# Line-following robot puppy

**Who it is for**
- Children from four years up who draw with markers. We sell it with printed track sheets and pens.
- They draw a line and the puppy drives along it by itself. It barks, and its head and back glow in the colour of the ink under it.

**Track**
- Paper sheets, 420 x 285 mm, on a table or floor. Folded sheets have creases 0.5 mm high.
- Black lines 4 to 10 mm wide, in bends down to 50 mm radius.
- At least 100 mm/s on the straight.

**Size**
- No more than 100 mm long, 60 mm wide and 80 mm high.
- No more than 75 g, ready to run.

**Power**
- Small replaceable cells that any supermarket sells.
- 30 minutes of driving on one set.

**Rough play**
- A hand leans on it for a moment: 110 N, spread over head and back.
- Fingers pull an ear outward with 20 N, push a paw along the dog with 50 N, and pull the tail with 70 N.
- Children will push it along by hand. That must not harm the drive.
- Homes with hair, paper dust and damp summer air.

**Safety**
- EN 71-1 and IEC 62115.
- The cells can't be reached without a tool, and opening their compartment leaves no small part loose.

**Making it**
- 200,000 a year, built for us under contract. The line must be able to run each drive on a test track before the puppy is closed up, with nothing to adjust by hand.
- Processes and suppliers are open.

The designer's answer:

**Turning on paper**

The puppy has to steer through bends of 50 mm radius, and it can only look at the paper from underneath. One motor with a steered front wheel needs a second actuator and a steering joint. A castor or a skid in the middle of the front would stand exactly where the sensors must look, and would rub on fresh ink. So I drive the two rear wheels separately and steer by stopping one of them. The tyres run 31.5 mm apart, so the ideal turning radius is half that, 16 mm.

The price is that the front wheels must slide sideways. I make them hard acetal, 13 mm across, and give the rear wheels soft ribbed tyres, 16 mm across. The wheelbase is 34.7 mm. Adding up the pieces gives about 63 g, with the mass centre at about x = 49, so 57 % rests on the tyres. At a front friction of 0.3 the front wheels resist with 0.3 x 0.43 x 0.62 N = 0.08 N. The driven tyre then needs 0.08 x 34.7/31.5 = 0.09 N, which is a friction of 0.5 and a torque of 0.7 mN m. Scrub at the stopped tyre brings that to an estimated 0.9 mN m, and the friction to over 0.6. A steel slug in the rump, 8 x 18 mm and 7 g, makes this possible: without it only 49 % would rest on the tyres, and they would need a friction of 0.7 even before that scrub.

Four wheels on a stiff chassis would let one tyre lose its load on a crease. The front axle is therefore an aluminium tube that rocks 1.2 degrees each way under a thin bridge in the chassis. A 0.5 mm crease under one front wheel tilts it 0.9 degrees. Under a hand the bridge gives 0.28 mm, at an estimated 3 N, and then the tube bears in its slots.

The sensors sit under the front axle, 35 mm ahead of the driven one, so a small turn moves them well across the line. Two infrared pairs stand 12.8 mm apart, with the colour sensor between them. Their centres lie 1.4 mm outside the edges of a 10 mm line.

**Two drives between two wheels**

The rear wheels leave 27 mm between their inner faces. Two coreless motors, 6 mm across and 15.5 mm long with their shafts, would need 31 mm end to end across the dog. They lie lengthwise instead, side by side, and a worm turns the corner. A worm on a 30-tooth wheel alone would spin the axle at 460 rpm, or 385 mm/s. A spur pair of 8 and 26 teeth follows, which makes 97.5 to 1. At 13,800 rpm the wheel turns at 141 rpm, or 118 mm/s.

With 3 mN m/A, and 10 mA above idling, the motor gives 0.03 mN m. At an assumed efficiency of 37 % that is 1.1 mN m at the wheel, against the 0.9 a bend takes. Stalled, it gives 2.5.

The worm won't turn backwards. If a child pushes the dog with 28 N on a wheel, a friction of 0.7 puts about 30 N on the axle gear's teeth, where a stalled motor puts 0.5 N. So each axle gear runs free on its axle and drives through a clutch with two springy arms that click through notches at an estimated 5 mN m.

The compound gears are nylon and the worms acetal. Nylon swells in damp air, so the worm's thread lies 0.1 mm inside its pitch circle. The gears run greased in a case with a screwed cover, whose fingers also hold the axles down.

**Cells**

AAA cells are 44.5 mm long: too long for the space between the axles, and too long to lie across the body. A lithium coin cell can't feed two motors. Four LR44 in two stacks of two fit a bay of 24.7 x 13.6 mm between the axles, low down, and give 6 V. The puppy takes 37 mA running, and 93 mA with both motors stalled while it barks, of the 200 mA the cells can give. The stamped spring contacts stand in dovetail grooves whose lips stop a cell before it overbends the leaf. The door hooks in on the left and closes with an M1.6 screw on the right; a washer keeps the screw in the door. Off its hook, the door would be a loose piece of about 24 x 21 mm, and a small child could choke on it. So a nylon strap, 2.6 x 0.8 mm, ties it to the chassis. It slides 9 mm through a slot beside the bay before its head stops it. The door needs about 5 mm of that to unhook, and then folds aside.

**A body that comes out of its moulds**

At 200,000 a year the skin is injection moulded ABS. I split the body along the centre plane, so both halves open sideways, with 1.2 mm walls. The legs are separate: each hind leg hangs 1 mm outside its wheel, and a leg in one piece with the body would shut off the wheel arch from the mould. Each leg has one screw and two pegs against turning. With 50 N at a front paw, 17.7 mm below the screw, the pegs, 9.8 mm apart, carry about 115 N at most, or 12 MPa in shear.

Lamps on the main board light the head and back from inside, so these are two translucent covers, cemented to the body. Black visor halves and ears are moulded separately for their colour. The tail is TPU and folds under a hand. Its 4.2 mm square neck is trapped between the covers, and 70 N puts about 6 MPa on the tail's thinnest place, the 3.8 mm spigot under its cap.

The tall faces where cavity and core shut on each other, at the wheel arches and under the front axle's bridge, lean 4 degrees. The worms, gears, clutches, hubs and the door's strap are small mouldings too. The half axles are cold headed and hardened, and the front axle is sawn tube.

**Building and wiring**

The chassis carries everything that drives: contacts, axles, gears, motors, gear cover, front axle, switch, sensors and main board. With test cells in the bay, it can run over a test line before any skin goes on. All leads but the one from the cells to the switch are soldered at their far ends and plugged into the main board. The three two-pin sockets share one pin-out, so a swapped lead damages nothing. The left half goes on next, then the weight and the chest panel with its speaker, whose leads are long enough to plug in beside the open body. The door's strap is slipped into its slot from the open side. The right half closes the body with three screws. Right legs, visors, covers with the tail between them, ears, cells and door follow. A hot punch upsets the strap's foot in the door while that hangs open. The cemented covers mean that the main board can't be repaired later; only the cells are serviced.

**Where it stands against the brief**

- Size: met, about 87 x 53 x 71 mm of 100 x 60 x 80. Mass: met, about 63 g of 75.
- Speed: met by calculation on fresh cells, 118 mm/s at 5.3 V; below about 4.6 V it falls under 100 mm/s, so the end of a set is to be tested, and the gearing changed if it is too slow.
- Bends: to be tested. Sliding may cost from an eighth to more than half of the turn, and at the worst the 50 mm may not be held. Slippery paper or dusty tyres are the weak spot. If they fail, the slug must grow, for which 12 g are left, or the front wheels slide more easily.
- Line width: to be tested at 10 mm, where the margin is smallest: the sensors' inner windows reach 0.7 mm over the line's edges. If that stops the motors, the sensors must stand further apart.
- Creases: clearance met, since the paws hang lowest, about 0.8 mm above the paper; the climb is to be tested.
- Running time: to be tested. It needs 18.5 mAh of a nominal 120, but these cells give much less at such a drain. The cells are a common type: met.
- Hand, 110 N: to be tested. I estimate 31 MPa in the shell, against a yield of 42. Each half axle sees about 400 MPa of its 640, and pushes up on the gear cover, whose screws and ears are to be tried too. A hand on the rump alone would double that and bend it, unless the paws reach the paper first. How far the tyres give is to be worked out; if the paws stay clear, the half axles must be thicker.
- Ear, 20 N: to be tested, at an estimated 28 MPa. Held for long, it bears only about 6 N.
- Paw, 50 N: to be tested; the pegs' 12 MPa compares with about 24 for ABS in shear, but their bending and their sockets are still to be worked out.
- Tail, 70 N: to be tested, at an estimated 14 MPa in the covers; held for long, 36 N.
- Pushing by hand: to be tested. The clutch depends on its grease: dry, it may need 9 to 15 mN m, which puts up to 3 N on the axle gear's teeth. Whether teeth and arms bear that must be calculated.
- Hair, dust and damp: to be tested. The gear case is closed, but the axles have no seals.
- Cell compartment: the need for a tool is met. Loose small parts: not shown yet. The washer is there to keep the screw in the door, and the strap to keep the door on the chassis; what pull the strap, its upset foot and the washer bear is to be worked out and tested. EN 71-1 and IEC 62115 as a whole: to be tested.
- Glow and bark: the speaker is in place, while lamps and colour sensor have their boards and leads but aren't drawn; how evenly the covers glow is to be tested. The controller's program, which line following needs too, isn't part of this design and must be written.
- Volume and test before closing: met by the processes and the order of assembly, with nothing to adjust.

design.py (build123d, millimetres) builds the pieces and their assembly, and ends with product, the parts list, where each made piece names the folder of its shop programs. Its other words: bodies: what moves as one, the first standing still; joins: how the copies of a body hold; joints: a tree, each at 0 in the pose drawn; holds_by: the pair that keeps a setting, or hand, or load; stops: copies that meet at the end of a range; couples: gears, screws, belts and cables; rolls: how it runs on the floor; cables: drawn only; order: each copy with the way it comes from, and how far; show: about six seconds of the product at work; along: threaded on before the wire is fixed; yearly: how many are made in a year; spec: the ratings, loads, sizes and flows of such a product; turn: leaves its place by turning; drives: what moves each axis. Part 1 of 3:

FILE: design.py
"""Line-following puppy: a moulded toy dog on four wheels. x runs from nose to tail, and its left side is -y."""

import math
from functools import cache

from build123d import *


# Mouldings
WALL, LEG_WALL, LEDGE = 1.2, 1.4, 1.0  # shells, legs, and the walls of sockets and hollow pegs
DRAFT, RIB_DRAFT, SEAT_DRAFT = 1.0, 0.7, 0.5
SHUT_DRAFT = 4.0  # where a mould's cavity shuts on its core
VESTIGE = 0.6  # room for what is left of a gate
LEAN = 0.02  # the slope of all sculpted faces where they reach their parting line
GLUE = 0.05  # cement line
FIT, LEAD_IN, CORNER_R = 0.1, 0.3, 0.5  # play in what only locates, chamfer at bores, and inside corners
LEFT, RIGHT = SIDES = (-1, 1)
UP, DOWN = (0, 0, 1), (0, 0, -1)
SIDE = Plane.XZ  # side outlines are drawn here; its offsets run out to the left
FAR = 32  # beyond the left side of the dog

# The skin is blended from round masses: x, z, half length, half width, half height, tilt, fullness (2 is an ellipsoid),
# flare of the width along and up, distance from the centre plane, and the blend into the masses before it.
MASSES = {
    "skull": (26, 53.2, 17.5, 18.5, 17.6, 0, 2, 0, 0, 0, 0),
    "muzzle": (7.8, 49.9, 8, 10, 7, 12, 3.4, 0.3, 0, 0, 4),
    "jaw": (16.2, 44.8, 15, 11.7, 10, -24, 2.1, 0.2, 0.1, 0, 7),
    "neck": (29.5, 40, 15.3, 13.2, 11.5, 18, 2.3, 0, 0.05, 0, 4),
    "chest": (29.3, 21.3, 17.8, 16, 17, -17, 2.5, -0.05, -0.1, 0, 3),
    "barrel": (49.5, 23.5, 23.5, 15.2, 17.4, 0, 3.1, 0.05, -0.1, 0, 5),
    "rump": (64.2, 26.5, 17.5, 16.3, 18.7, 0, 2.35, 0.15, 0.05, 0, 7),
    "shoulder": (35.3, 21.8, 10.3, 9.5, 9.3, 0, 2.2, 0, 0, 11.5, 4.5),
    "hip": (64.3, 23.8, 12.8, 11.5, 12.3, 0, 2.2, 0, 0, 11, 4),
}
# Its sections fan from the nose to the root of the tail: x, z on the back line and x, z on the belly line.
STATIONS = [
    (-0.5, 56.5, -2.5, 52), (3, 56, -0.3, 48), (6, 57, 2, 43.5), (9.5, 59.5, 5, 41), (13, 65, 8, 39.3), (20, 70, 10.5, 38),
    (29, 70.5, 12.3, 37), (37.5, 66.5, 13.5, 36), (42.5, 59, 14.3, 35), (43.5, 51.5, 14.7, 33), (44.3, 46, 14, 30), (45.3, 43.8, 12, 24),
    (46.3, 42.6, 11.7, 16), (47.3, 42, 16.5, 8.5), (48.3, 41.7, 26, 4.5), (49.5, 41.6, 36, 4.5), (51.5, 41.9, 45.5, 6), (56, 43.3, 55, 6),
    (62, 45, 65, 7), (67, 45.2, 74, 11), (71, 44.3, 80.5, 19), (74, 43, 82, 28), (76, 42, 81, 35.5), (77.5, 43.5, 81, 40.5),
]
SKIN_STEPS, SKIN_POINTS = 3, 24  # sections between two stations; spans of a section
COLLAR = (14, 31.2, 0.17, 0.0098)  # its middle line from the side: x and z at the throat, slope, and how the slope grows
COLLAR_W, COLLAR_PROUD = 3.2, 0.5

# Seams seen from the side: x, z and the corner's radius
COVER_LINE = [(8, 63.7, 0), (13.6, 63.2, 20), (17.4, 62.6, 3), (20.7, 58, 2), (19.1, 53.6, 7), (19.9, 48.6, 6), (24, 43.5, 12), (39, 37, 20),
              (48.6, 30, 6), (56.6, 39.4, 8), (68.5, 39.8, 20), (88, 25.5, 0), (95, 25.5, 0), (95, 80, 0), (8, 80, 0)]
VISOR_LINE = [(5, 62.2, 0), (13.4, 61.3, 10), (15.7, 61.2, 1), (19.1, 56.2, 0.6), (15.4, 49.3, 1), (9.1, 49.3, 0.8), (7.1, 55.2, 3), (5, 58.4, 0)]
VISOR_SUNK = 0.35
RECESS = 1.4  # depth of the seats of visor and covers
SEAT_T, LAP = 1.8, 1.2  # thickness of these seats' floor, and how far it laps under the cover
# The lap's tip over the rump is cut back to a land: along the back from the tail's root, y and the corner's radius
LAP_LAND, LAP_LAND_DEPTH = [(-17.5, 1, 0), (-17, -6.2, 0), (-2, -9.5, 8), (4, -6, 5), (5, 1, 0)], 17
LIP, LIP_L = (0.75, 1.3), 0.8  # the left cover's lip at the centre seam: between which depths it lies, and its reach
NOSE = [(-3, 51.9, 0), (0.9, 51.9, 0.3), (1.9, 54.7, 0.3), (-3, 54.7, 0)]
NOSE_HALF = (1.2, 2.1)  # half width below and above

# Chin and chest panel, seen from the front: half width, z and the corner's radius
PANEL_LINE = [(0, 44.4, 0), (5.3, 44.3, 1), (5.4, 40, 10), (5.8, 36.5, 10), (5.9, 33, 4), (7.8, 28.5, 8), (8.1, 21.5, 4), (7, 19, 1.2),
              (3, 18.9, 0.4), (2.4, 13.9, 1.6), (0, 13.8, 0)]
CHEST_FRONT, PANEL_BACK = 10.5, 21  # the x between which the panel's chest lies
SOUND_Z, SOUND_PITCH, SOUND_D = 27.9, 3.3, 1.3
PORT_Z, PORT_D = 16.9, 3.3
BADGE = (14, 22.6, 3.9, 7.2)  # the swelling on the chest: x, z, radius, half width

# Limbs, from one tip to the other: x, z of the front edge, x, z of the rear edge, height, and how far the crest lies to the rear
FORELEG = [(36, 28.9, 36, 28.9, 0, 0.2), (32, 28.2, 40.6, 28.2, 4.9, 0.25), (30.6, 21.9, 43.2, 21.8, 6.8, 0.3), (32.5, 15.9, 43.3, 12.9, 7.1, 0.2),
           (28.6, 12.5, 40.7, 4.9, 8.3, 0.15), (24.8, 8.7, 36, 0.7, 8.4, 0.15), (21.7, 6.1, 27.5, 0.8, 7.8, 0.05), (21.3, 3.8, 23.5, 0.8, 4.8, 0), (21.8, 1.6, 21.8, 1.6, 0, 0)]
HINDLEG = [(64.5, 32.2, 64.5, 32.2, 0, 0), (59, 31.4, 69.5, 31, 5, 0), (54.8, 25.3, 71.8, 26, 6.9, 0), (55, 17.2, 71.3, 19.8, 7.5, 0.05),
           (59.9, 11, 77.3, 14.8, 7.6, 0.15), (57.8, 7.8, 79, 8, 7.6, 0.1), (57, 3.1, 78, 3, 7.4, 0.05), (59.7, 0.8, 73.8, 1, 5.2, 0), (66.5, 0.8, 66.5, 0.8, 0, 0)]
EAR = [(27.2, 60.5, 27.2, 60.5, 0, 0), (23.2, 59.6, 31.1, 59.5, 3.4, 0), (21.8, 54, 33.4, 54, 4.5, 0), (21.8, 46, 35.1, 46, 4.9, 0),
       (20.9, 38.4, 36, 38.4, 5, 0), (22.6, 32, 34.1, 32, 4.1, 0), (28.6, 31.2, 28.6, 31.2, 0, 0)]
TAIL = [(72.5, 36, 72.5, 36, 0, 0), (70.5, 38.7, 75.7, 34.5, 3, 0), (74, 43.2, 79.6, 38.8, 3.4, 0), (77.5, 47.6, 83.8, 43.9, 3.4, 0), (79.1, 52.5, 86.5, 51, 3.4, 0),
        (78.6, 57, 86.1, 57, 3.5, 0), (78.1, 62, 85.3, 62.3, 3.3, 0), (81.7, 63.3, 81.7, 63.3, 0, 0)]
LIMB_FULLNESS, LIMB_STEPS, LIMB_POINTS = 2.35, 4, 14
FORE_SEAT, HIND_SEAT = 17.5, 19  # where the legs meet the body
FORE_FLAT, HIND_FLAT = ((22, 48), (8, 34)), ((49, 80), (8, 37))  # x and z within which the body is flattened for them
FORE_DISC = (32.7, 22.1, 5.1, 6.4, -18, 5.4, 0.5)  # x, z, half sizes along and across its slope, the way it rises, height, slope
HIND_DISC = (67.5, 26, 5.2, 6.8, -135, 6.3, 0.35)
DISC_CROWN, DISC_EDGE = 0.5, 0.8
FORE_SLOT, HIND_SLOT = ((29.5, 23.1), (31.8, 22.5)), ((66.6, 26.6), (69.4, 29.2))
SLOT_W, SLOT_DEPTH, GROOVE_W, GROOVE_DEPTH = 1.3, 0.5, 0.6, 0.4
FORE_GROOVES = [[(27.2, 13.6, 0), (30, 11.6, 4), (31.2, 5.7, 0.4), (37.8, 5.9, 0)], [(24, 5.6, 0), (26.4, 7.9, 0)]]
HIND_GROOVES = [[(54, 19.6, 0), (62.5, 17.6, 12), (68.8, 12.8, 9), (70.8, 6.9, 0.4), (77, 8, 0)], [(58.9, 6.8, 0), (60.2, 10.2, 0)]]
EAR_SEAT, EAR_SEAT_Z, EAR_SPLAY = 21, 50, 0.1  # the ear's inner face at that height, and its slope
EAR_GROOVES = [[(20.5, 54, 0), (24.3, 52.4, 0.5), (25.2, 42.5, 3.3), (32.5, 42.5, 3.3), (31.4, 52.6, 0.5), (34.8, 54, 0)]]
EAR_SLOT, EAR_SLOT_W = ((27.2, 58), (27.5, 55.2)), 1.1
MOUND = (27.6, 52.3)  # the swelling under the ear
MOUND_PROFILE = [(7.7, 13), (7.7, 15.5), (7.2, 18.2), (5.8, 20.6), (3.6, 22.6)]  # radius, distance from the centre plane
EAR_BOSS, EAR_BOSS_L = (5.6, 7.6), 2.4  # the hollow, oblong boss that holds an ear: along x and z, and its depth in the cover
PEG_D, LEG_PEG_D, PEG_L = 2.4, 4, 1.8
WEB_T, WEB_L = 1, 12  # the webs that brace the legs' pegs
TAIL_RING = (76.4, 40.5, 39, 4.5, 3.2)  # x, z, lean from upright, radius, thickness
TAIL_CAP_LINE = [(74, 55.8, 0), (83.2, 53.2, 1.2), (83.4, 49, 0.8), (90, 47, 0), (90, 68, 0), (74, 68, 0)]
TAIL_CAP_PROUD = 0.3
SPIGOT_X, SPIGOT_D, SPIGOT_FOOT, SPIGOT_TOP, BARB, BARB_Z = 82, 3.8, 48.2, 60.5, 0.4, 57
TAIL_NECK, TAIL_SEAT, TAIL_FLANGE_D, TAIL_FLANGE_T = 4.2, 2, 7, 2  # its square neck, how far under the ring's middle its flange bears, and that flange

# Screws in the body: thread-forming, 1.7 mm
SCREW_D, SCREW_L, SHORT_SCREW_L, LONG_SCREW_L, HEAD_D, HEAD_H = 1.7, 6, 4.5, 10, 3.2, 1.4
CROSS = (1.8, 0.4, 0.9)  # the recess in their heads: span, width, depth
PILOT_D, PILOT_DEPTH, TIP_ROOM, CLEAR_D, BOSS_D = 1.4, 6.5, 0.7, 1.9, 3.6
WELL_D, WELL_BOSS_D = 3.5, 5.4
BODY_SCREWS = [(5.1, 51.5), (20, 12.3), (62.5, 28.2)]  # muzzle, chest, and one under the right hind leg
WELL_FLOOR, NEST = 1.9, 0.7  # where a screw's head bears, and how deep the left bosses nest in the right ones
FORE_SCREW, HIND_SCREW = (35, 21.7), (63.8, 22.7)
LEG_SCREWS = ((FORE_SCREW, FORE_SEAT), (HIND_SCREW, HIND_SEAT))
FORE_PEGS, HIND_PEGS = ((39, 18), (31.3, 24)), ((68, 26.8), (59.5, 19.9))  # one on each side of the screw
LEG_PEGS = [(at, seat) for pegs, seat in ((FORE_PEGS, FORE_SEAT), (HIND_PEGS, HIND_SEAT)) for at in pegs]
LEFT_CLAMP, RIGHT_CLAMP = 1.8, 4.8  # what a leg's screw passes through: the body on the left, the leg on the right
SHELL_DOWELS, COVER_DOWELS = [(76, 14.3)], [(27, 68.2), (64, 42.8)]
DOWEL_D, DOWEL_L, DOWEL_BOSS_D, DOWEL_BOSS_L = 1.4, 2, 3.2, 12
SPEAKER_D, SPEAKER_H, SPEAKER_X, SPEAKER_Z = 13, 2.5, 17, 24
SPEAKER_RIM, SPEAKER_PAD = 1.8, 4.6  # depth at its rim, and where its leads are soldered
SPEAKER_BACK, SPEAKER_SEAT, RING_FOOT = SPEAKER_X + SPEAKER_H, 0.6, 19.9  # the ring that holds the speaker
LUG_W, LUG_T, LUG_REACH = 4, 1.6, 10  # the chest panel's lugs
WEIGHT, WEIGHT_D, WEIGHT_L, WEIGHT_GRIP = (72.7, 29.9), 8, 18, 2.5  # the steel slug that gives the tyres their grip in bends

# Wheels
REAR_X, REAR_D, REAR_IN, REAR_W = 64, 16, 13.5, 4.5
FRONT_X, FRONT_D, FRONT_IN, FRONT_W = 29.3, 13, 13.7, 3
AXLE_Z, FRONT_Z = REAR_D / 2, FRONT_D / 2
REAR, FRONT = (REAR_X, AXLE_Z), (FRONT_X, FRONT_Z)
RIBS, RIB_W, RIB_H, RIB_FLANK, RIM_D = 20, 1.3, 0.7, 10, 12
BEAD = 0.25  # the ring round the rim that keeps the tyre in place
KNURLS, KNURL_H = 60, 0.25
ARCH_GAP, ARCH_IN = 0.9, 10.6  # at the arches' inner end, from where they widen
AXLE_D, AXLE_L, GEAR_PIN_D, GEAR_PIN_L, HUB_D = 1.5, 16.7, 1, 21.6, 3.4
THRUST_D, THRUST_T = 2.8, 0.6  # the half axle's collar and the gears' thrust bosses
PLAY, FLOAT = 0.2, 0.2  # running fit on the diameter, and end float
SEAT_PLAY, BORE_PLAY = 0.1, 0.07  # the closer fits that keep the gears' centres
PRESS, TYRE_STRETCH = 0.02, 0.5  # on the diameter: on a shaft before its knurl is raised, and on the rim
JOURNAL_D, JOURNAL_L, SHANK_L, PIN_HEAD_D, PIN_HEAD_H = 2.5, 3, 5, 3.8, 0.8

# The front axle is a tube that rocks under the middle of a springy bridge, so that both tyres always carry the same load.
# A hand that leans on the dog bends the bridge until the axle bears in its two slots
TUBE_D, TUBE_BORE, ROCK = 3, 2, 1.2
PAD_HALF, PAD_L, PAD_Z, BRIDGE_W = 13.2, 5.8, (3.3, 10.1), 2  # the pads with the slots, and the bridge
ROCK_TRAVEL = PAD_HALF * math.tan(math.radians(ROCK))

# Gearing: a worm on 30 teeth, then 8 on 26, which makes 97.5 to 1
WORM_MODULE, SPUR_MODULE, PRESSURE_ANGLE = 0.3, 0.4, 20
BACKLASH, TIP_CLEARANCE = 0.25, 0.3  # of the module
WHEEL_TEETH, PINION_TEETH, GEAR_TEETH, SHIFT, PINION_ADDENDUM, GEAR_ADDENDUM = 30, 8, 26, 0.35, 0.8, 1
WORM_PITCH_D, WORM_L, WORM_LEAD = 3.6, 4.5, math.pi * WORM_MODULE
WORM_RELIEF = 0.1  # its thread lies this far inside the pitch circle: room for the wheel's straight teeth, which swell in damp air
SPUR_CENTRES = SPUR_MODULE * (PINION_TEETH + GEAR_TEETH) / 2
IDLER_ANGLE = 105  # where the compound gear lies, seen from the axle
IDLER_X = REAR_X + SPUR_CENTRES * math.cos(math.radians(IDLER_ANGLE))
IDLER_Z = AXLE_Z + SPUR_CENTRES * math.sin(math.radians(IDLER_ANGLE))
IDLER = (IDLER_X, IDLER_Z)
GEAR_PHASE = IDLER_ANGLE + (IDLER_ANGLE + 180 - 180 / PINION_TEETH) * PINION_TEETH / GEAR_TEETH
DECK_Z = IDLER_Z + (WORM_MODULE * WHEEL_TEETH + WORM_PITCH_D) / 2  # the motors' axes and the top of the gear case
MOTOR_D, MOTOR_L, MOTOR_X, MOTOR_Y, SHAFT_D, SHAFT_L = 6, 10, 66.2, 3.5, 0.8, 5.5
MOTOR_BACK, LEAD_WAY_D, WORM_ROOM_X, WORM_ROOM_D = MOTOR_X + MOTOR_L, 4.4, 59.3, 4.8
WHEEL_FACE, GEAR_WEB, WHEEL_ROOM_R, GEAR_ROOM_R = 2.2, 1, 5.1, 5.8
GEAR_Y = MOTOR_Y + WHEEL_FACE / 2 + 3 * FLOAT  # the axle gear's inner face

# The clutch's two arms click through the notches in the axle gear at about 5 mN m, when the dog is pushed along
# A notch's flank is an arc through three radii, from its foot to its ridge, and so shallow that the arm which is pushed toward its root doesn't wedge in it.
NOTCHES, NOTCH_R, ARM_R, ARM_T, ARM_STEM, DETENT_R, DETENT_REACH = 8, (3.54, 3.39, 3.3), 2.75, 0.8, 1.2, 0.55, 3.56
DETENT_ANGLE, ARM_ROOT_R, CLUTCH_HUB_D = 360 / NOTCHES, 0.35, 3.1  # each arm reaches round to one notch short of the side opposite its stem
CLUTCH_Y = GEAR_Y + GEAR_WEB + FIT

# Chassis
THIN = 1.1  # its walls
KEEL_Z, FLOOR_Z, RIM_Z, BELLY_TOP = 2.6, 3.8, 9, 13.5
TUB_FRONT, TUB_CHIN, TUB_BACK, TUB_HALF, TUB_R = 21.5, 3, 71.4, 11, 2
BULGE_X, BULGE_L, BULGE_HALF, BULGE_TOP, BULGE_R = 50.5, 12, 13, 11, 1.2
CASE_HALF, SPINE_HALF, SADDLE = TUB_HALF - THIN, 1.2, 1.5  # inside the gear case; its middle wall; its rear wall
GEARS_END = CASE_HALF - FIT - FLOAT  # where pinions and collars bear on the side walls
GEAR_FACE, CLUTCH_W = GEARS_END - THRUST_T - GEAR_Y, GEARS_END - THRUST_T - CLUTCH_Y
NOTCH_X, NOTCH_Z = IDLER_X - 1, IDLER_Z + 0.3  # front and step of the notches
CHEEK_X, CHEEK_Z, CHEEK_HALF = (60.2, 66), 6, 11.8  # the pads that lengthen the axles' seats and shut in the gear pin
LID_T, LID_SCREW = 1.6, (55.3, 4.4)
LID_EAR = (71.1, 4.2, 13.2)  # x, width, reach
CHASSIS_PEG, CHASSIS_LUG = (37.5, 13), 5

# Battery bay
CELL_D, CELL_H = 11.6, 5.4  # LR44 of IEC 60086
CELL_PITCH, CELL_Z = 12.5, FLOOR_Z + FIT + CELL_D / 2
BAY_FRONT, BAY_L, BAY_HALF, ROOF_Z = 32.6, 24.7, 6.8, 16
BAY_TOP, BAY_LEAN = ROOF_Z + THIN, 24  # its rear wall leans forward, away from the worm wheels
BAY_X, CASE_X, GEAR_ROOM_X = BAY_FRONT + BAY_L / 2, BAY_FRONT + BAY_L, 58.1  # its middle; where the gear case begins, and the room in that
STACKS = [BAY_X + k * CELL_PITCH / 2 for k in SIDES]
DIVIDER_Z, DIVIDER_TIP, DIVIDER_ROOT = CELL_Z + 1.3, 1, 1.4
POLE_AT, POLE_MARK = (-1.4, 3.7), (2.4, 0.6, 0.25)  # the plus and minus in the roof: place from a stack's middle; length, width, height
RIBBON_W, RIBBON_T, RIBBON_TAIL = 3, 0.08, 12
DOOR_GAP, DOOR_SCREW, DOOR_LUG_W, DOOR_LUG_Z, DOOR_WELL_Z = 0.15, (BULGE_X, 9.7), 5.6, 5.4, 4.2
TONGUE_X, TONGUE_W, TONGUE_L, TONGUE_Y = 38, 6, 1, BAY_HALF + THIN + FIT / 2
DOOR_SCREW_D, DOOR_SCREW_L, INSERT_D, INSERT_L = 1.6, 8, 2.6, 3
KEEPER_D, KEEPER_T, KEEPER_TRAVEL = 2.6, 0.3, 2.7  # the washer that keeps the door's screw rides down with it until the thread is free
KEEPER_TOP = DOOR_LUG_Z + KEEPER_TRAVEL + KEEPER_T + PLAY
INSERT_TOP = KEEPER_TOP + THIN + INSERT_L
# The strap that ties the door to the chassis: place, band's width and thickness, foot's width, head's width and height, and how far it slides
STRAP_AT, STRAP_BAND, STRAP_FOOT_W, STRAP_HEAD, STRAP_TRAVEL = (41.5, 8.5), (2.6, 0.8), 2, (5, 2), 9
STRAP_EAR_W, STRAP_EAR_Z = 5, FLOOR_Z + LEDGE  # the door's ear that it is staked to
STRAP_SEAT = (STRAP_EAR_Z + PLAY, STRAP_EAR_Z + PLAY + THIN)  # underside and top of the chassis where its head stops

# Each contact is a plate that stands in a dovetail groove, with a leaf cut from it. The groove's lips stop a cell 0.3 beyond its place.
# Leaf and plate give 0.8 mm together, and press with 1 N
STRIP, PLATE_W, CONTACT_BAR, TAB_W, TAB_L, TAB_HOLE = 0.2, 8, 1.2, 2.4, 2.5, 1
CONTACT_FOOT, CONTACT_TOP, CONTACT_Y, CONTACT_R = 4.7, ROOF_Z - FIT, 6.7, 4 * STRIP
LEAF_W, LEAF_GAP, LEAF_TIP, LEAF_ANGLE, LEAF_FREE, TIP_ANGLE = 4, 0.5, 0.8, 9.5, 7, 15  # its slope on the cell, and how much steeper it stands when free
LEAF_ROOT = CONTACT_FOOT + CONTACT_BAR
WINDOW_FOOT, WINDOW_TOP = LEAF_ROOT - LEAF_GAP / 2, 14.5  # the cut round the leaf runs past its root, to relieve the bend
STOP_Y, DOVETAIL, GROOVE_Z = 5.75, (7, 8.8), LEAF_ROOT + PLAY  # the groove's mouth, its widths there and at the wall, and its foot

# Switch, sensors and boards
SWITCH, KNOB, KNOB_L, THROW, TERMINAL_PITCH, TERMINAL_L = (8.6, 3.7, 3.5), 1.5, 2, 2, 2.5, 3.5  # SS12D00G2
SWITCH_Y, SWITCH_ROOM, KNOB_X = -9.85, SWITCH[0] + 2 * PLAY, BULGE_X + THROW / 2  # the knob stands at on
SLIDER, SLIDER_RAMP = (9, 5.6, 1), 1.2  # its cap is ramped, and thin enough to stay above the hood's skid
WINGS, FORK_W = (2, SWITCH[1], 1), 2.4  # the head of its rear prong, between floor and switch, and the width of its fork
FORK = (-(KNOB + FIT) / 2 - LEDGE, (KNOB + FIT) / 2 + WINGS[0])
SLIDER_ENTRY, SWITCH_Z = KNOB_X - THROW - WINGS[0] - PLAY, FLOOR_Z + WINGS[2] + VESTIGE  # where its wings pass the floor; the switch's face, clear of the gate on that head
HOOD_X, HOOD, HOOD_Z, HOOD_FLANGE, HOOD_R = 27.95, (6.8, 19), 1.4, 1, 1.2  # above its flange it has the sensor board's size
HOOD_SCREW, HOOD_BOSS_TOP, SKID_D = (25.3, 0), 7.4, 4.4  # its screw's boss, whose round foot rides over creases in the paper
SENSOR_X, LINE_SENSOR_Y, WINDOW_L, LINE_WINDOW, COLOUR_WINDOW = 28.85, 6.4, 3.2, 1.6, 2.2  # the windows stand 0.3 clear of the parts' lands
BAFFLE_T, BAFFLE_Z = 1, 2.3
CHAMBERS = [(-LINE_SENSOR_Y, LINE_WINDOW), (0, COLOUR_WINDOW), (LINE_SENSOR_Y, LINE_WINDOW)]
BOARD_T, BOARD_R, WIRE_D, WIRE_HOLE_D, WIRE_PITCH, WIRE_BEND, SLACK = 0.8, 1, 0.5, 0.7, 1.5, 2, 10
SENSOR_WIRE_X, SENSOR_WIRE_Y, SENSOR_BOARD_TOP = 25.7, 3.7, FLOOR_Z + BOARD_T
MAIN_BOARD, MAIN_BOARD_X, MAIN_BOARD_Z, BOARD_POSTS = (34, 20), 40, 24.4, (34, 50.5)
PIN_PITCH, SOCKET_W, SOCKET_H, SOCKET_OFF, PLUG_T, PLUG_IN, PLUG_TOP = 1, 2.9, 4.25, 0.45, 1.8, 3, 6.3  # JST SH, upright


# ---------------------------------------------------------------- sculpted surfaces


def height_over_skin(x, out, z):
    """How far a point, out from the centre plane, lies outside the blended masses."""
    total = None
    for cx, cz, rx, ry, rz, tilt, n, flare_along, flare_up, off, blend in MASSES.values():
        c, s = math.cos(math.radians(tilt)), math.sin(math.radians(tilt))
        along, up = ((x - cx) * c + (z - cz) * s) / rx, ((z - cz) * c - (x - cx) * s) / rz
        width = ry * math.exp(flare_along * along + flare_up * up)
        u, v, w = abs(along) + 1e-9, max(out - off, 0) / width, abs(up)
        size = (u**n + v**n + w**n) ** (1 / n)
        own = (size - 1) * size ** (n - 1) / math.hypot(u ** (n - 1) / rx, v ** (n - 1) / width, w ** (n - 1) / rz)
        total = own if total is None else min(total, own) - max(blend - abs(total - own), 0) ** 3 / (6 * blend**2)
    return total + LEAN * out


def crossing(function, inside, outside):
    """Where the function passes through zero between two values."""
    for _ in range(18):
        middle = (inside + outside) / 2
        inside, outside = (middle, outside) if function(middle) < 0 else (inside, middle)
    return inside


def between(rows, t):
    """The row at t, on the cubic B-spline that the rows steer; t = 0 lies at the second row."""
    i = min(int(t), len(rows) - 4)
    f = t - i
    weights = ((1 - f) ** 3, 3 * f**3 - 6 * f**2 + 4, -3 * f**3 + 3 * f**2 + 3 * f + 1, f**3)
    return [sum(w * v for w, v in zip(weights, column)) / 6 for column in zip(*rows[i:i + 4])]


def lofted(sections, parting):
    """A smooth solid through half sections, which run on a little past the parting plane and are cut off there."""
    wires = []
    for points in sections:
        middle = (points[0] + points[-1]) / 2
        ends = [p + (Vector(0, 1, 0) + (p - middle).normalized() * LEAN) * (p - q).length for p, q in ((points[0], points[1]), (points[-1], points[-2]))]
        curve = Edge.make_spline([ends[0], *points, ends[1]], parameters=list(range(len(points) + 2)))
        wires.append(Wire([curve, Edge.make_line(ends[1], ends[0])]))
    return Solid.make_loft(wires).split(parting, Keep.TOP)


@cache
def skin(depth=0.0):
    """The left half of head, neck and torso, at a depth under the outer face."""
    rows = [STATIONS[0], *STATIONS, STATIONS[-1]]
    spans = len(STATIONS) - 1

    def section(t):
        xa, za, xb, zb = between(rows, t)
        return Vector(xa + xb, 0, za + zb) / 2, Vector(xa - xb, 0, za - zb).normalized()

    def outside(p):
        return height_over_skin(p.X, -p.Y, p.Z) + depth

    first, last = (crossing(lambda t: outside(section(t)[0]) + 0.03, spans / 2, end) for end in (0, spans))
    count = spans * SKIN_STEPS
    places = [first + (last - first) * k / count for k in (0, 0.15, 0.5, *range(1, count), count - 0.5, count - 0.15, count)]
    sections = []
    for t in places:
        centre, up = section(t)
        turns = [math.pi * k / SKIN_POINTS for k in range(SKIN_POINTS + 1)]
        rays = [(up.X * math.cos(a), math.sin(a), up.Z * math.cos(a)) for a in turns]
        x, _, z = centre
        reach = [crossing(lambda r: height_over_skin(x + r * u, r * v, z + r * w) + depth, 0, FAR) for u, v, w in rays]
        sections.append([Vector(x + r * u, -r * v, z + r * w) for r, (u, v, w) in zip(reach, rays)])
    return lofted(sections, SIDE)


def seat_plane(seat, splay=0.0):
    """The plane on which a limb lies."""
    return Plane((0, -seat, EAR_SEAT_Z), x_dir=(1, 0, 0), z_dir=(0, -1, -splay))


def limb(rows, seat, depth=0.0, splay=0.0):
    """A leg, an ear or half of the tail that lies on its seat, at a depth under its outer face."""
    turned = lambda r: (r[2], r[3], r[0], r[1], -r[4], r[5])
    steer, spans = [turned(rows[1]), *rows, turned(rows[-2])], len(rows) - 1

    def face(t, a):
        xf, zf, xr, zr, height, crest = between(steer, t)
        full = (abs(math.cos(a)) ** LIMB_FULLNESS + abs(math.sin(a)) ** LIMB_FULLNESS) ** (-1 / LIMB_FULLNESS)
        rise = full * math.sin(a)
        across = -full * math.cos(a) * (1 - LEAN * rise)
        across = (1 + across + crest * (rise**2 if rise > 0 else 0)) / 2
        return Vector(xf + across * (xr - xf), -height * rise, zf + across * (zr - zf))

    hand = math.copysign(1, rows[0][1] - rows[-1][1])
    count, sections = spans * LIMB_STEPS, []
    for k in (0.25, *range(1, count), count - 0.25):
        t, points = spans * k / count, []
        for j in range(LIMB_POINTS + 1):
            a = math.pi * j / LIMB_POINTS
            normal = (face(t + 0.001, a) - face(t - 0.001, a)).cross(face(t, a + 0.001) - face(t, a - 0.001))
            normal = Vector(normal.X, normal.Y if 0 < j < LIMB_POINTS else 0, normal.Z).normalized() * hand
            points.append(face(t, a) - normal * depth)
        if k < 1 or k > count - 1:
            cap = Plane(points[0], z_dir=(points[-1] - points[0]).cross(Vector(0, 1, 0)))
            points = [p.project_to_plane(cap) for p in points]
        sections.append([p - Vector(0, seat + splay * (p.Z - EAR_SEAT_Z), 0) for p in points])
    return lofted(sections, seat_plane(seat, splay))


# ---------------------------------------------------------------- plain features


def outline(corners, grow=0.0, kind=Kind.ARC):
    """A closed outline from corners (u, v, radius), grown all round."""
    with BuildSketch() as sketch:
        Polygon(*[c[:2] for c in corners], align=None)
        for u, v, radius in corners:
            if radius:
                fillet(sketch.vertices().sort_by_distance((u, v, 0))[0], radius)
        if grow:
            offset(amount=grow, kind=kind)
    return sketch.sketch


def stroke(corners, width):
    """The outline of a groove along corners (u, v, radius)."""
    with BuildSketch() as sketch:
        with BuildLine():
            FilletPolyline(*[c[:2] for c in corners], radius=[c[2] for c in corners[1:-1]]) if len(corners) > 2 else Line(*[c[:2] for c in corners])
            offset(amount=width / 2)
        make_face()
    return sketch.sketch


def drawn(sketch, plane, start, end, taper=0.0):
    """An outline drawn square to a plane, from start, where it has its size, to end; a positive taper narrows it."""
    with BuildPart() as part:
        with BuildSketch(plane.offset(start)):
            add(sketch)
        extrude(amount=end - start)
        if taper:
            draft(part.faces().filter_by(plane, reverse=True), plane.offset(start), math.copysign(1, end - start) * taper)
    return part.part


def across(sketch, start=-1.0, end=FAR, taper=0.0):
    """A side outline drawn out to the left, between two distances from the centre plane."""
    return drawn(sketch, SIDE, start, end, taper)


def rod(base, d, length, taper):
    """A round post on a plane, d across there; a positive taper narrows it."""
    return Solid.make_cone(d / 2, d / 2 - length * math.tan(math.radians(taper)), length, base) if taper else Solid.make_cylinder(d / 2, length, base)


def post(at, d, start, end, taper=DRAFT):
    """A round post along y, between two distances out to the left, d across at its start."""
    return rod(Plane((at[0], -start, at[1]), z_dir=(0, start - end, 0)), d, abs(end - start), taper)


def about(middle, size):
    return middle - size / 2, middle + size / 2


def wider(span, by):
    return span[0] - by, span[1] + by


def rectangle(u, v, radius=0.0):
    """An outline over two spans."""
    with BuildSketch() as sketch, Locations((sum(u) / 2, sum(v) / 2)):
        RectangleRounded(abs(u[1] - u[0]), abs(v[1] - v[0]), radius) if radius else Rectangle(abs(u[1] - u[0]), abs(v[1] - v[0]))
    return sketch.sketch


def slab(x, z, start, end, taper=DRAFT):
    """A block over the spans x and z, drawn out to the left."""
    return across(rectangle(x, z), start, end, taper)


def block(x, y, start, end, taper=0.0, radius=0.0):
    """A block over the spans x and y, drawn along z."""
    return drawn(rectangle(x, y, radius), Plane.XY, start, end, taper)


def rounded(room, mouth):
    """The room of a pocket that opens that way, with its inside corners rounded."""
    with BuildPart() as part:
        add(room)
        fillet(part.edges() - part.faces().sort_by(Axis((0, 0, 0), mouth))[-1].edges(), CORNER_R)
    return part.part


def along_x(d, z, start, end, y=0.0, taper=0.0):
    """A round post along x, d across at its start."""
    return rod(Plane((start, y, z), x_dir=(0, 0, 1), z_dir=(end - start, 0, 0)), d, abs(end - start), taper)


def upright(at, d, start, end, taper=0.0):
    """A round post along z, d across at its start."""
    return rod(Plane((*at, start), z_dir=(0, 0, end - start)), d, abs(end - start), taper)


def turned(points):
    """A piece of revolution from its outline (radius, z)."""
    with BuildPart() as part:
        with BuildSketch(Plane.XZ):
            Polygon(*points, align=None)
        revolve(axis=Axis.Z)
    return part.part


def pilot(mouth, way, depth):
    """The hole in which a screw forms its thread, with its lead-in."""
    r = PILOT_D / 2
    profile = [(0, -LEAD_IN), (r + LEAD_IN, -LEAD_IN), (r + LEAD_IN, 0), (r, LEAD_IN), (r - depth * math.tan(math.radians(RIB_DRAFT)), depth), (0, depth)]
    return Plane(mouth, z_dir=way) * turned(profile)


def other_side(shape):
    return shape.mirror(SIDE)


def both(shapes):
    return [*shapes, *map(other_side, shapes)]


# ---------------------------------------------------------------- body halves, covers and face
# Each of these is its outside, which the mould's cavity forms, less its inside, which the core forms.
# All are drawn as the left one; the right one is mirrored.


def collar():
    """The bead round the neck, lofted through arches that stand on the skin."""
    x0, z0, slope, bend = COLLAR
    sections = []
    for degrees in range(-15, 196, 15):
        way = Vector(-math.cos(math.radians(degrees)), -math.sin(math.radians(degrees)), 0)

        def on_skin(up):
            def place(r):
                x = MASSES["neck"][0] + r * way.X
                return Vector(x, r * way.Y, z0 + slope * (x - x0) + bend * (x - x0) ** 2 + up)
            return place(crossing(lambda r: height_over_skin(place(r).X, abs(place(r).Y), place(r).Z), 0, FAR))

        low, high = on_skin(-COLLAR_W / 2), on_skin(COLLAR_W / 2)
        middle, up = (low + high) / 2, (high - low).normalized()
        out = (way - up * way.dot(up)).normalized()
        arch = [middle + up * (u * COLLAR_W / 2) + out * (v * COLLAR_PROUD) for u, v in ((-1.3, -2), (-0.95, 0), (-0.5, 0.8), (0, 1), (0.5, 0.8), (0.95, 0), (1.3, -2))]
        sections.append(Wire([Edge.make_spline(arch, parameters=list(range(len(arch)))), Edge.make_line(arch[-1], arch[0])]))
    return Solid.make_loft(sections).split(SIDE, Keep.TOP)


@cache
def collared_skin():
    with BuildPart() as part:
        add(skin())
        add(collar())
    return part.part


def leg_seats(depth=0.0):
    """All that lies outside the flats at shoulder and hip."""
    return [slab(*flat, seat - depth, FAR, 0) for flat, seat in ((FORE_FLAT, FORE_SEAT), (HIND_FLAT, HIND_SEAT))]


def panel_room(grow=0.0):
    """The left half of the room that the chest panel takes."""
    half = [(-y, z, r) for y, z, r in PANEL_LINE[1:-1]]
    return drawn(outline([(2, PANEL_LINE[0][1], 0), *half, (2, PANEL_LINE[-1][1], 0)], grow), Plane.YZ, PANEL_BACK, -2, RIB_DRAFT)


def chassis_plan(grow=0.0):
    """The chassis seen from above, at its rim."""
    with BuildSketch() as plan:
        with Locations(((TUB_FRONT + TUB_BACK) / 2, 0)):
            RectangleRounded(TUB_BACK - TUB_FRONT + 2 * grow, 2 * (TUB_HALF + grow), TUB_R + grow)
        with Locations((BULGE_X, 0)):
            RectangleRounded(BULGE_L + 2 * grow, 2 * (BULGE_HALF + grow), BULGE_R + grow)
    return plan.sketch


@cache
def shell_outside():
    """The skin with the seats of legs, visor and cover, and the wheel arches."""
    with BuildPart() as seats:
        add([across(outline(line), taper=-RIB_DRAFT) for line in (COVER_LINE, VISOR_LINE)])
        add(skin(RECESS), mode=Mode.SUBTRACT)
    arches = [post(at, d + 2 * ARCH_GAP, ARCH_IN, FAR, -SHUT_DRAFT) for at, d in ((FRONT, FRONT_D), (REAR, REAR_D))]
    with BuildPart() as part:
        add(collared_skin())
        add([*leg_seats(), *arches, seats.part], mode=Mode.SUBTRACT)
    return part.part


@cache
def shell_inside():
    """The room inside a body half, with the ledges for visor and cover and the openings for panel and chassis."""
    ledges = [across(outline(line, LAP, Kind.INTERSECTION), taper=-RIB_DRAFT) for line in (COVER_LINE, VISOR_LINE)]
    with BuildPart() as belly:
        with BuildSketch():
            add(chassis_plan(FIT))
        extrude(amount=BELLY_TOP)
        split(bisect_by=SIDE.offset(-1))
    with BuildPart() as part:
        add(skin(WALL))
        add(ledges, mode=Mode.SUBTRACT)
        add(skin(RECESS + SEAT_T))
        add([*leg_seats(WALL), across(outline(NOSE, LEDGE), taper=-DRAFT)], mode=Mode.SUBTRACT)
        add([across(outline(COVER_LINE, -LAP), taper=RIB_DRAFT), panel_room(), belly.part])
        add(tail_root() * drawn(outline(LAP_LAND), Plane.XY, 0, -LAP_LAND_DEPTH))
    return part.part


def nose_recess():
    with BuildPart() as part:
        with BuildSketch(Plane.YZ.offset(NOSE[0][0])):
            Polygon((1, NOSE[0][1] - 0.1), (1, NOSE[3][1] + 0.1), (-NOSE_HALF[1], NOSE[3][1] + 0.1), (-NOSE_HALF[0], NOSE[0][1] - 0.1), align=None)
        extrude(amount=10, dir=(1, 0, 0))
        add(across(outline(NOSE)), mode=Mode.INTERSECT)
    return part.part


def dowels(places, right):
    """Posts at the centre seam, and what is added to the left ones (pins) or cut from the right ones (holes)."""
    posts = [post(at, DOWEL_BOSS_D, 0, DOWEL_BOSS_L, -RIB_DRAFT) for at in places]
    ends = [post(at, DOWEL_D + PLAY, -0.5, DOWEL_L + 0.4, 0) if right else post(at, DOWEL_D, 0, -DOWEL_L, 3) for at in places]
    return posts, ends


def up_to_skin(solids):
    """Bosses and blocks, cut off inside the wall."""
    with BuildPart() as part:
        add(solids)
        add(skin(VISOR_SUNK), mode=Mode.INTERSECT)
    return part.part


def sockets():
    """For the panel's lug and the gear cover's ear: x from and to, z from and to, mouth and floor. The lug's end carries the panel's gate."""
    return [((SPEAKER_BACK - LUG_T, SPEAKER_BACK), about(SPEAKER_Z, LUG_W), LUG_REACH - PEG_L, LUG_REACH + VESTIGE),
            (about(*LID_EAR[:2]), (DECK_Z, DECK_Z + LID_T), TUB_HALF + PLAY, LID_EAR[2])]


def peg(at, d, tip, root):
    """A peg along y with a chamfered tip, d across there."""
    r, length = d / 2, root - tip
    profile = [(0, 0), (r - LEAD_IN, 0), (r, LEAD_IN), (r + (length - LEAD_IN) * math.tan(math.radians(RIB_DRAFT)), length), (0, length)]
    return Plane((at[0], -tip, at[1]), z_dir=(0, -1, 0)) * turned(profile)


def weight_socket():
    """The tube that takes one end of the weight, with a rib for its end to stop on."""
    mouth, end = WEIGHT_L / 2 - WEIGHT_GRIP, HIND_SEAT - 0.5
    with BuildPart() as part:
        add(post(WEIGHT, WEIGHT_D + 2 * THIN, mouth, end, -RIB_DRAFT))
        add(post(WEIGHT, WEIGHT_D + FIT, mouth, end, SEAT_DRAFT), mode=Mode.SUBTRACT)
        add(slab(about(WEIGHT[0], WEIGHT_D + THIN), about(WEIGHT[1], WEB_T), WEIGHT_L / 2 + FIT, end, -RIB_DRAFT))
    return part.part


@cache
def shell_ribs():
    """What both halves have inside: the sockets, the peg that holds the chassis, the seats of the legs' pegs, and the post at the rump."""
    blocks = [slab(wider(x, LEDGE + FIT), wider(z, LEDGE + FIT), mouth, HIND_SEAT - 0.5, -RIB_DRAFT) for x, z, mouth, _ in sockets()]
    pegs = [post(CHASSIS_PEG, BOSS_D, TUB_HALF + FIT, FORE_SEAT - 0.5, -DRAFT), peg(CHASSIS_PEG, PEG_D, TUB_HALF - PEG_L, TUB_HALF + 0.5)]
    rings = [post(at, LEG_PEG_D + 2 * WALL, seat - PEG_L, seat - 0.5, -DRAFT) for at, seat in LEG_PEGS]
    return up_to_skin([*blocks, *pegs, *rings, weight_socket(), *dowels(SHELL_DOWELS, False)[0]])


def shell_pockets():
    """Those that are cored from outside, and those that are cored from inside; the sockets have flared mouths."""
    pockets = [slab(wider(x, FIT), wider(z, FIT), floor + FIT, mouth + LEAD_IN, 0) + slab(wider(x, FIT), wider(z, FIT), mouth + LEAD_IN, mouth - FIT, -45)
               for x, z, mouth, floor in sockets()]
    return [post(at, LEG_PEG_D + PLAY, seat - PEG_L - FIT, seat + 1, 0) for at, seat in LEG_PEGS], [*pockets, nose_recess()]


@cache
def shell_bosses(right):
    length = LONG_SCREW_L - RIGHT_CLAMP + TIP_ROOM + LEDGE if right else LEFT_CLAMP
    chest_x, chest_z = BODY_SCREWS[1]
    web = [] if right else [slab((CHEST_FRONT, chest_x), about(chest_z, LEDGE), 0, FORE_SEAT, -RIB_DRAFT)]  # braces the slim chest boss
    body = up_to_skin(web + [post(at, WELL_BOSS_D if right else BOSS_D, 0, HIND_SEAT - 0.5, -RIB_DRAFT) for at in BODY_SCREWS])
    noses = [] if right else [post(at, BOSS_D, 0, -NEST, 5) for at in BODY_SCREWS]
    return [body, *noses, *[post(at, BOSS_D, seat - length, seat - 0.5, -DRAFT) for at, seat in LEG_SCREWS]]


def shell_holes(right):
    """The holes that are cored from outside, and those that are cored from inside."""
    if right:
        wells = [post(at, WELL_D, WELL_FLOOR, FAR, -RIB_DRAFT) for at in BODY_SCREWS]
        pilots = [pilot((x, -seat, z), (0, 1, 0), LONG_SCREW_L - RIGHT_CLAMP + TIP_ROOM) for (x, z), seat in LEG_SCREWS]
        nests = [post(at, BOSS_D + PLAY, -0.5, NEST, 0) + post(at, CLEAR_D, 0, WELL_FLOOR + 0.5, 0) for at in BODY_SCREWS]
        return wells + pilots, nests + dowels(SHELL_DOWELS, True)[1]
    floor = lambda x, z: min(crossing(lambda out: height_over_skin(x, out, z) + WALL, 0, FAR), PILOT_DEPTH)
    pilots = [pilot((x, NEST, z), (0, -1, 0), NEST + floor(x, z)) for x, z in BODY_SCREWS]
    core_out = post(BODY_SCREWS[-1], CLEAR_D, PILOT_DEPTH + 2 * WALL, FAR, -RIB_DRAFT)  # under the hind leg
    return [core_out], pilots + [post(at, CLEAR_D, seat - LEFT_CLAMP - 0.5, seat + 1, 0) for at, seat in LEG_SCREWS]


@cache
def shell():
    with BuildPart() as part:
        add(shell_outside())
        add(shell_inside(), mode=Mode.SUBTRACT)
        add(shell_ribs())
        add(sum(shell_pockets(), []), mode=Mode.SUBTRACT)
    return part.part


def body_half(right):
    outer, inner = shell_holes(right)
    with BuildPart() as part:
        add(shell())
        add(shell_bosses(right) + ([] if right else dowels(SHELL_DOWELS, right)[1]))
        add(outer + inner, mode=Mode.SUBTRACT)
        if right:
            mirror(about=SIDE, mode=Mode.REPLACE)
    return part.part


def make_left_body():
    return body_half(False)


def make_right_body():
    return body_half(True)

def ear_mound(depth=0.0):
    with BuildPart() as part:
        with BuildSketch(Plane.XY.offset(MOUND[1])):
            with BuildLine():
                points = [(MOUND[0] + r - depth, -out + depth * (k > 1) / 2) for k, (r, out) in enumerate(MOUND_PROFILE)]
                Spline(*points)
                Polyline(points[-1], (MOUND[0], points[-1][1]), (MOUND[0], points[0][1]), points[0])
            make_face()
        revolve(axis=Axis((MOUND[0], 0, MOUND[1]), (0, 1, 0)))
        split(bisect_by=seat_plane(EAR_SEAT - depth * 2, EAR_SPLAY), keep=Keep.BOTTOM)
    return part.part


def ear_boss_outline(grow=0.0):
    with BuildSketch() as sketch, Locations(MOUND):
        SlotOverall(EAR_BOSS[1] + 2 * grow, EAR_BOSS[0] + 2 * grow, rotation=90)
    return sketch.sketch


def tail_root():
    """The middle of the ring at the tail's root, with z along the tail."""
    x, z, lean, _, _ = TAIL_RING
    return Location((x, 0, z), (0, lean, 0))


def tail_ring():
    radius, thick = TAIL_RING[3:]
    with BuildPart() as part:
        with Locations(tail_root()):
            Cylinder(radius, thick, rotation=(0, 0, 90))
        fillet(part.edges().filter_by(GeomType.CIRCLE), thick * 0.4)
        split(bisect_by=SIDE)
    return part.part


def tail_neck(grow=0.0):
    span = about(0, TAIL_NECK + 2 * grow)
    return tail_root() * block(span, span, -TAIL_SEAT - WALL / 2, TAIL_RING[4] / 2 + WALL / 2, 0, LEDGE + grow)


@cache
def cover_outside():
    with BuildPart() as part:
        add(collared_skin())
        add(across(outline(COVER_LINE, -GLUE)), mode=Mode.INTERSECT)
        add(ear_mound())
        add(tail_ring())
    return part.part


@cache
def cover_inside():
    flange_seat = tail_root() * block(about(0, TAIL_FLANGE_D + PLAY), (0, -DOWEL_BOSS_L), -TAIL_SEAT, 0)
    with BuildPart() as part:
        add(skin(RECESS - GLUE))
        add(ear_mound(WALL))
        add([*dowels(COVER_DOWELS, False)[0], flange_seat], mode=Mode.SUBTRACT)
        add([across(ear_boss_outline(FIT), EAR_SEAT - 2 * EAR_BOSS_L, EAR_SEAT + WALL), tail_neck(FIT)])
    return part.part


@cache
def cover():
    with BuildPart() as part:
        add(cover_outside())
        add(cover_inside(), mode=Mode.SUBTRACT)
    return part.part


def seam_lip(right):
    """The left cover's lip, or the rebate for it in the right one. Both stop short of the dowels and the tail."""
    section = lambda depth: SIDE.to_local_coords(skin(depth).faces().filter_by(SIDE)[0])
    room = PLAY * right
    with BuildSketch() as band:
        add(section(LIP[0] - GLUE * right))
        add(section(RECESS + SEAT_T if right else LIP[1]), mode=Mode.SUBTRACT)
        add(outline(COVER_LINE, room - LAP), mode=Mode.INTERSECT)
        for at, radius in (*[(at, DOWEL_BOSS_D) for at in COVER_DOWELS], (TAIL_RING[:2], TAIL_RING[3] + WALL)):
            with Locations(at):
                Circle(radius - room, mode=Mode.SUBTRACT)
    return across(band.sketch, -0.5, LIP_L + FIT) if right else across(band.sketch, 0, -LIP_L)


def cover_seam(right):
    return [*dowels(COVER_DOWELS, right)[1], *seam_lip(right).solids()]


def cover_half(right):
    with BuildPart() as part:
        add(cover())
        add(cover_seam(right), mode=Mode.SUBTRACT if right else Mode.ADD)
        if right:
            mirror(about=SIDE, mode=Mode.REPLACE)
    return part.part


def make_left_cover():
    return cover_half(False)


def make_right_cover():
    return cover_half(True)


@cache
def visor_outside():
    with BuildPart() as part:
        add(skin(VISOR_SUNK))
        add(across(outline(VISOR_LINE, -GLUE)), mode=Mode.INTERSECT)
    return part.part


@cache
def make_left_visor():
    with BuildPart() as part:
        add(visor_outside())
        add(skin(RECESS - GLUE), mode=Mode.SUBTRACT)
    return part.part


def make_right_visor():
    with BuildPart() as part:
        add(make_left_visor())
        mirror(about=SIDE, mode=Mode.REPLACE)
    return part.part


def spigot(grow=0.0):
    """The barbed tip of the tail, on which its cap is cemented."""
    r, top = SPIGOT_D / 2 + grow, SPIGOT_TOP + grow
    profile = [(0, SPIGOT_FOOT), (r, SPIGOT_FOOT), (r, BARB_Z - grow), (r + BARB, BARB_Z - grow), (r + BARB, BARB_Z + BARB), (r - BARB, top), (0, top)]
    return Location((SPIGOT_X, 0, 0), (0, 0, 90)) * turned(profile)


def make_tail():
    """Soft, so that it folds over under a hand; the two covers shut round its square neck, above its flange."""
    with BuildPart() as part:
        add(limb(TAIL, 0))
        add(across(outline(TAIL_CAP_LINE)), mode=Mode.SUBTRACT)
        split(bisect_by=Plane(tail_root()).offset(TAIL_RING[4] / 2))
        mirror(about=SIDE)
        add([spigot(), tail_neck(), tail_root() * upright((0, 0), TAIL_FLANGE_D, -TAIL_SEAT, -TAIL_SEAT - TAIL_FLANGE_T)])
    return part.part


@cache
def tail_cap_outside():
    with BuildPart() as part:
        add(limb(TAIL, 0, -TAIL_CAP_PROUD))
        add(across(outline(TAIL_CAP_LINE, -GLUE)), mode=Mode.INTERSECT)
        mirror(about=SIDE)
    return part.part


def make_tail_cap():
    with BuildPart() as part:
        add(tail_cap_outside())
        add(spigot(GLUE), mode=Mode.SUBTRACT)
    return part.part


def badge(depth=0.0):
    x, z, radius, half = BADGE
    with BuildPart() as part:
        with BuildSketch(Plane.XY.offset(z)):
            with Locations((x, 0)):
                Ellipse(radius - depth, half - depth)
            split(bisect_by=Plane.YZ.offset(x))
        revolve(axis=Axis((x, 0, z), (0, 1, 0)))
    return part.part


@cache
def panel_outside():
    with BuildPart() as part:
        add(collared_skin())
        add(panel_room(-GLUE), mode=Mode.INTERSECT)
        mirror(about=SIDE)
        add(badge())
    return part.part


@cache
def panel_inside():
    back = SPEAKER_BACK
    with BuildPart() as ring:  # the speaker's seat, open toward the port
        add(along_x(SPEAKER_D + 2 * LEDGE, SPEAKER_Z, back, CHEST_FRONT, taper=-RIB_DRAFT))
        add(drawn(rectangle(about(0, 2 * LUG_REACH), about(SPEAKER_Z, LUG_W)), Plane.YZ, back, CHEST_FRONT, -DRAFT))
        add([along_x(SPEAKER_D + PLAY, SPEAKER_Z, SPEAKER_X, back + 1, taper=-DRAFT), along_x(SPEAKER_D - 2 * SPEAKER_SEAT, SPEAKER_Z, back, CHEST_FRONT - 1, taper=RIB_DRAFT)], mode=Mode.SUBTRACT)
        split(bisect_by=Plane((back, 0, RING_FOOT), z_dir=(-LEAN, 0, 1)))
    with BuildPart() as part:
        add(skin(WALL))
        mirror(about=SIDE)
        add(badge(WALL))
        add(ring.part, mode=Mode.SUBTRACT)
        add([along_x(SOUND_D, SOUND_Z, SPEAKER_X - 0.5, CHEST_FRONT - 1, k * SOUND_PITCH) for k in (-1, 0, 1)])
        add(along_x(PORT_D, PORT_Z, SPEAKER_X - 1, CHEST_FRONT - 2, taper=DRAFT))
    return part.part


def panel_lugs():
    return both([slab((SPEAKER_BACK - LUG_T, SPEAKER_BACK), about(SPEAKER_Z, LUG_W), (SPEAKER_D + LEDGE) / 2, LUG_REACH, 0)])


def make_chest_panel():
    with BuildPart() as part:
        add(panel_outside())
        add(panel_inside(), mode=Mode.SUBTRACT)
        add(panel_lugs())
    return part.part


# ---------------------------------------------------------------- legs and ears

LEGS = {"fore": (FORELEG, FORE_SEAT, FORE_DISC, FORE_SLOT, FORE_GROOVES, FORE_SCREW, FORE_PEGS),
        "hind": (HINDLEG, HIND_SEAT, HIND_DISC, HIND_SLOT, HIND_GROOVES, HIND_SCREW, HIND_PEGS)}


def disc(size, seat, depth=0.0):
    """The slightly crowned disc at shoulder or hip: turned round, then drawn oval and leaned."""
    x, z, along, side, way, height, slope = size
    radius, top, edge = along - depth, height - depth, max(DISC_EDGE - depth, 0.3)
    with BuildPart() as turned:
        with BuildSketch(Plane.XZ) as profile:
            with BuildLine():
                Polyline((0, top), (0, -height), (radius + 2 * height * LEAN, -height), (radius, top - DISC_CROWN))
                TangentArc((0, top), (radius, top - DISC_CROWN), tangent=(1, 0))
            make_face()
            fillet(profile.vertices().sort_by_distance((radius, top - DISC_CROWN, 0))[0], edge)
        revolve(axis=Axis.Z)
    leaned = turned.part.rotate(Axis.Z, 180).transform_geometry(Matrix([[1, 0, 0, 0], [0, (side - depth) / radius, 0, 0], [slope, 0, 1, 0], [0, 0, 0, 1]]))
    return (Plane((x, -seat, z), x_dir=(1, 0, 0), z_dir=(0, -1, 0)) * leaned.rotate(Axis.Z, way)).split(seat_plane(seat), Keep.TOP)


def slot(ends, width):
    return across(stroke([(*p, 0) for p in ends], width))


@cache
def leg_outside(kind):
    rows, seat, size, ends, grooves, _, _ = LEGS[kind]
    with BuildPart() as lines:
        add([across(stroke(line, GROOVE_W)) for line in grooves])
        add(limb(rows, seat, GROOVE_DEPTH), mode=Mode.SUBTRACT)
    with BuildPart() as mark:
        add(slot(ends, SLOT_W))
        add(disc(size, seat, SLOT_DEPTH), mode=Mode.SUBTRACT)
    with BuildPart() as part:
        add(limb(rows, seat))
        add(disc(size, seat))
        add([lines.part, mark.part], mode=Mode.SUBTRACT)
    return part.part


def leg_frame(kind, right):
    """The screw's boss and the roots of both pegs, tied to each other and to the skin by webs."""
    _, seat, _, _, _, screw, pegs = LEGS[kind]
    with BuildPart() as part:
        for at in pegs:
            way = Vector(at) - Vector(screw)
            place = Location(at, math.degrees(math.atan2(way.Y, way.X)))
            add([across(place * rectangle(along, about(0, width)), seat - 1, FAR, -SEAT_DRAFT) for along, width in (((-way.length, WEB_L / 2), WEB_T), (about(0, WEB_T), WEB_L))])
        add(post(screw, WELL_BOSS_D if right else BOSS_D, seat - 1, FAR, -DRAFT))
        add([peg(at, LEG_PEG_D, seat - PEG_L, FAR) for at in pegs])
        add(peg_bores(kind), mode=Mode.SUBTRACT)
    return part.part


@cache
def leg_inside(kind, right):
    rows, seat, size = LEGS[kind][:3]
    with BuildPart() as part:
        add(limb(rows, seat, LEG_WALL))
        add(disc(size, seat, LEG_WALL + 0.1))
        add(leg_frame(kind, right), mode=Mode.SUBTRACT)
    return part.part


def leg_holes(kind, right):
    """The holes that are cored from outside, and those that are cored from inside."""
    seat, screw = LEGS[kind][1], LEGS[kind][5]
    if right:
        return [post(screw, WELL_D, seat + RIGHT_CLAMP, FAR, -DRAFT)], [post(screw, CLEAR_D, seat - 0.5, seat + RIGHT_CLAMP + 0.5, 0)]
    return [], [pilot((screw[0], -seat, screw[1]), (0, -1, 0), SCREW_L - LEFT_CLAMP + TIP_ROOM)]


def peg_bores(kind):
    return [post(at, LEG_PEG_D - 2 * LEDGE, LEGS[kind][1] - PEG_L, FAR, RIB_DRAFT) for at in LEGS[kind][6]]


def leg_pegs(kind):
    """The two hollow pegs that keep a leg from turning about its screw, from their tips out to the seat."""
    seat = LEGS[kind][1]
    return [peg(at, LEG_PEG_D, seat - PEG_L, seat) - bore for at, bore in zip(LEGS[kind][6], peg_bores(kind))]


def leg(kind, right):
    outer, inner = leg_holes(kind, right)
    with BuildPart() as part:
        add(leg_outside(kind))
        add([leg_inside(kind, right), *outer, *inner], mode=Mode.SUBTRACT)
        add(leg_pegs(kind))
        if right:
            mirror(about=SIDE, mode=Mode.REPLACE)
    return part.part


def make_left_foreleg():
    return leg("fore", False)


def make_right_foreleg():
    return leg("fore", True)


def make_left_hindleg():
    return leg("hind", False)


def make_right_hindleg():
    return leg("hind", True)


@cache
def ear_outside():
    with BuildPart() as lines:
        add([across(stroke(line, GROOVE_W)) for line in EAR_GROOVES] + [slot(EAR_SLOT, EAR_SLOT_W)])
        add(limb(EAR, EAR_SEAT, GROOVE_DEPTH, EAR_SPLAY), mode=Mode.SUBTRACT)
    with BuildPart() as part:
        add(limb(EAR, EAR_SEAT, 0, EAR_SPLAY))
        add(lines.part, mode=Mode.SUBTRACT)
    return part.part


def ear_boss(end=EAR_SEAT + WALL):
    start = EAR_SEAT - EAR_BOSS_L
    with BuildPart() as part:
        add(across(ear_boss_outline(), start, end, -RIB_DRAFT))
        chamfer(part.faces().sort_by(Axis.Y)[-1].edges(), LEAD_IN)
        add(across(ear_boss_outline(-LEDGE), start, end, RIB_DRAFT), mode=Mode.SUBTRACT)
    return part.part


@cache
def ear_inside():
    with BuildPart() as part:
        add(limb(EAR, EAR_SEAT, WALL, EAR_SPLAY))
        add(ear_boss(FAR), mode=Mode.SUBTRACT)
    return part.part


@cache
def make_left_ear():
    with BuildPart() as part:
        add(ear_outside())
        add(ear_inside(), mode=Mode.SUBTRACT)
        add(ear_boss())
    return part.part


def make_right_ear():
    with BuildPart() as part:
        add(make_left_ear())
        mirror(about=SIDE, mode=Mode.REPLACE)
    return part.part


# ---------------------------------------------------------------- chassis


def tub(depth=0.0):
    """The part of the chassis that shows under the belly, at a depth inside its walls."""
    bottom = KEEL_Z + (FLOOR_Z - KEEL_Z) * depth / THIN
    with BuildPart() as part:
        add(block((TUB_FRONT + depth, TUB_BACK - depth), about(0, 2 * (TUB_HALF - depth)), RIM_Z, bottom, DRAFT, TUB_R - depth))
        add(block(about(BULGE_X, BULGE_L - (BULGE_L - SWITCH_ROOM) * depth / THIN), about(0, 2 * (BULGE_HALF - depth)), RIM_Z, bottom, DRAFT, max(BULGE_R - depth, CORNER_R / 2)))
        split(bisect_by=Plane((TUB_FRONT + TUB_CHIN, 0, KEEL_Z), z_dir=(1, 0, 1)).offset(depth))
    return part.part
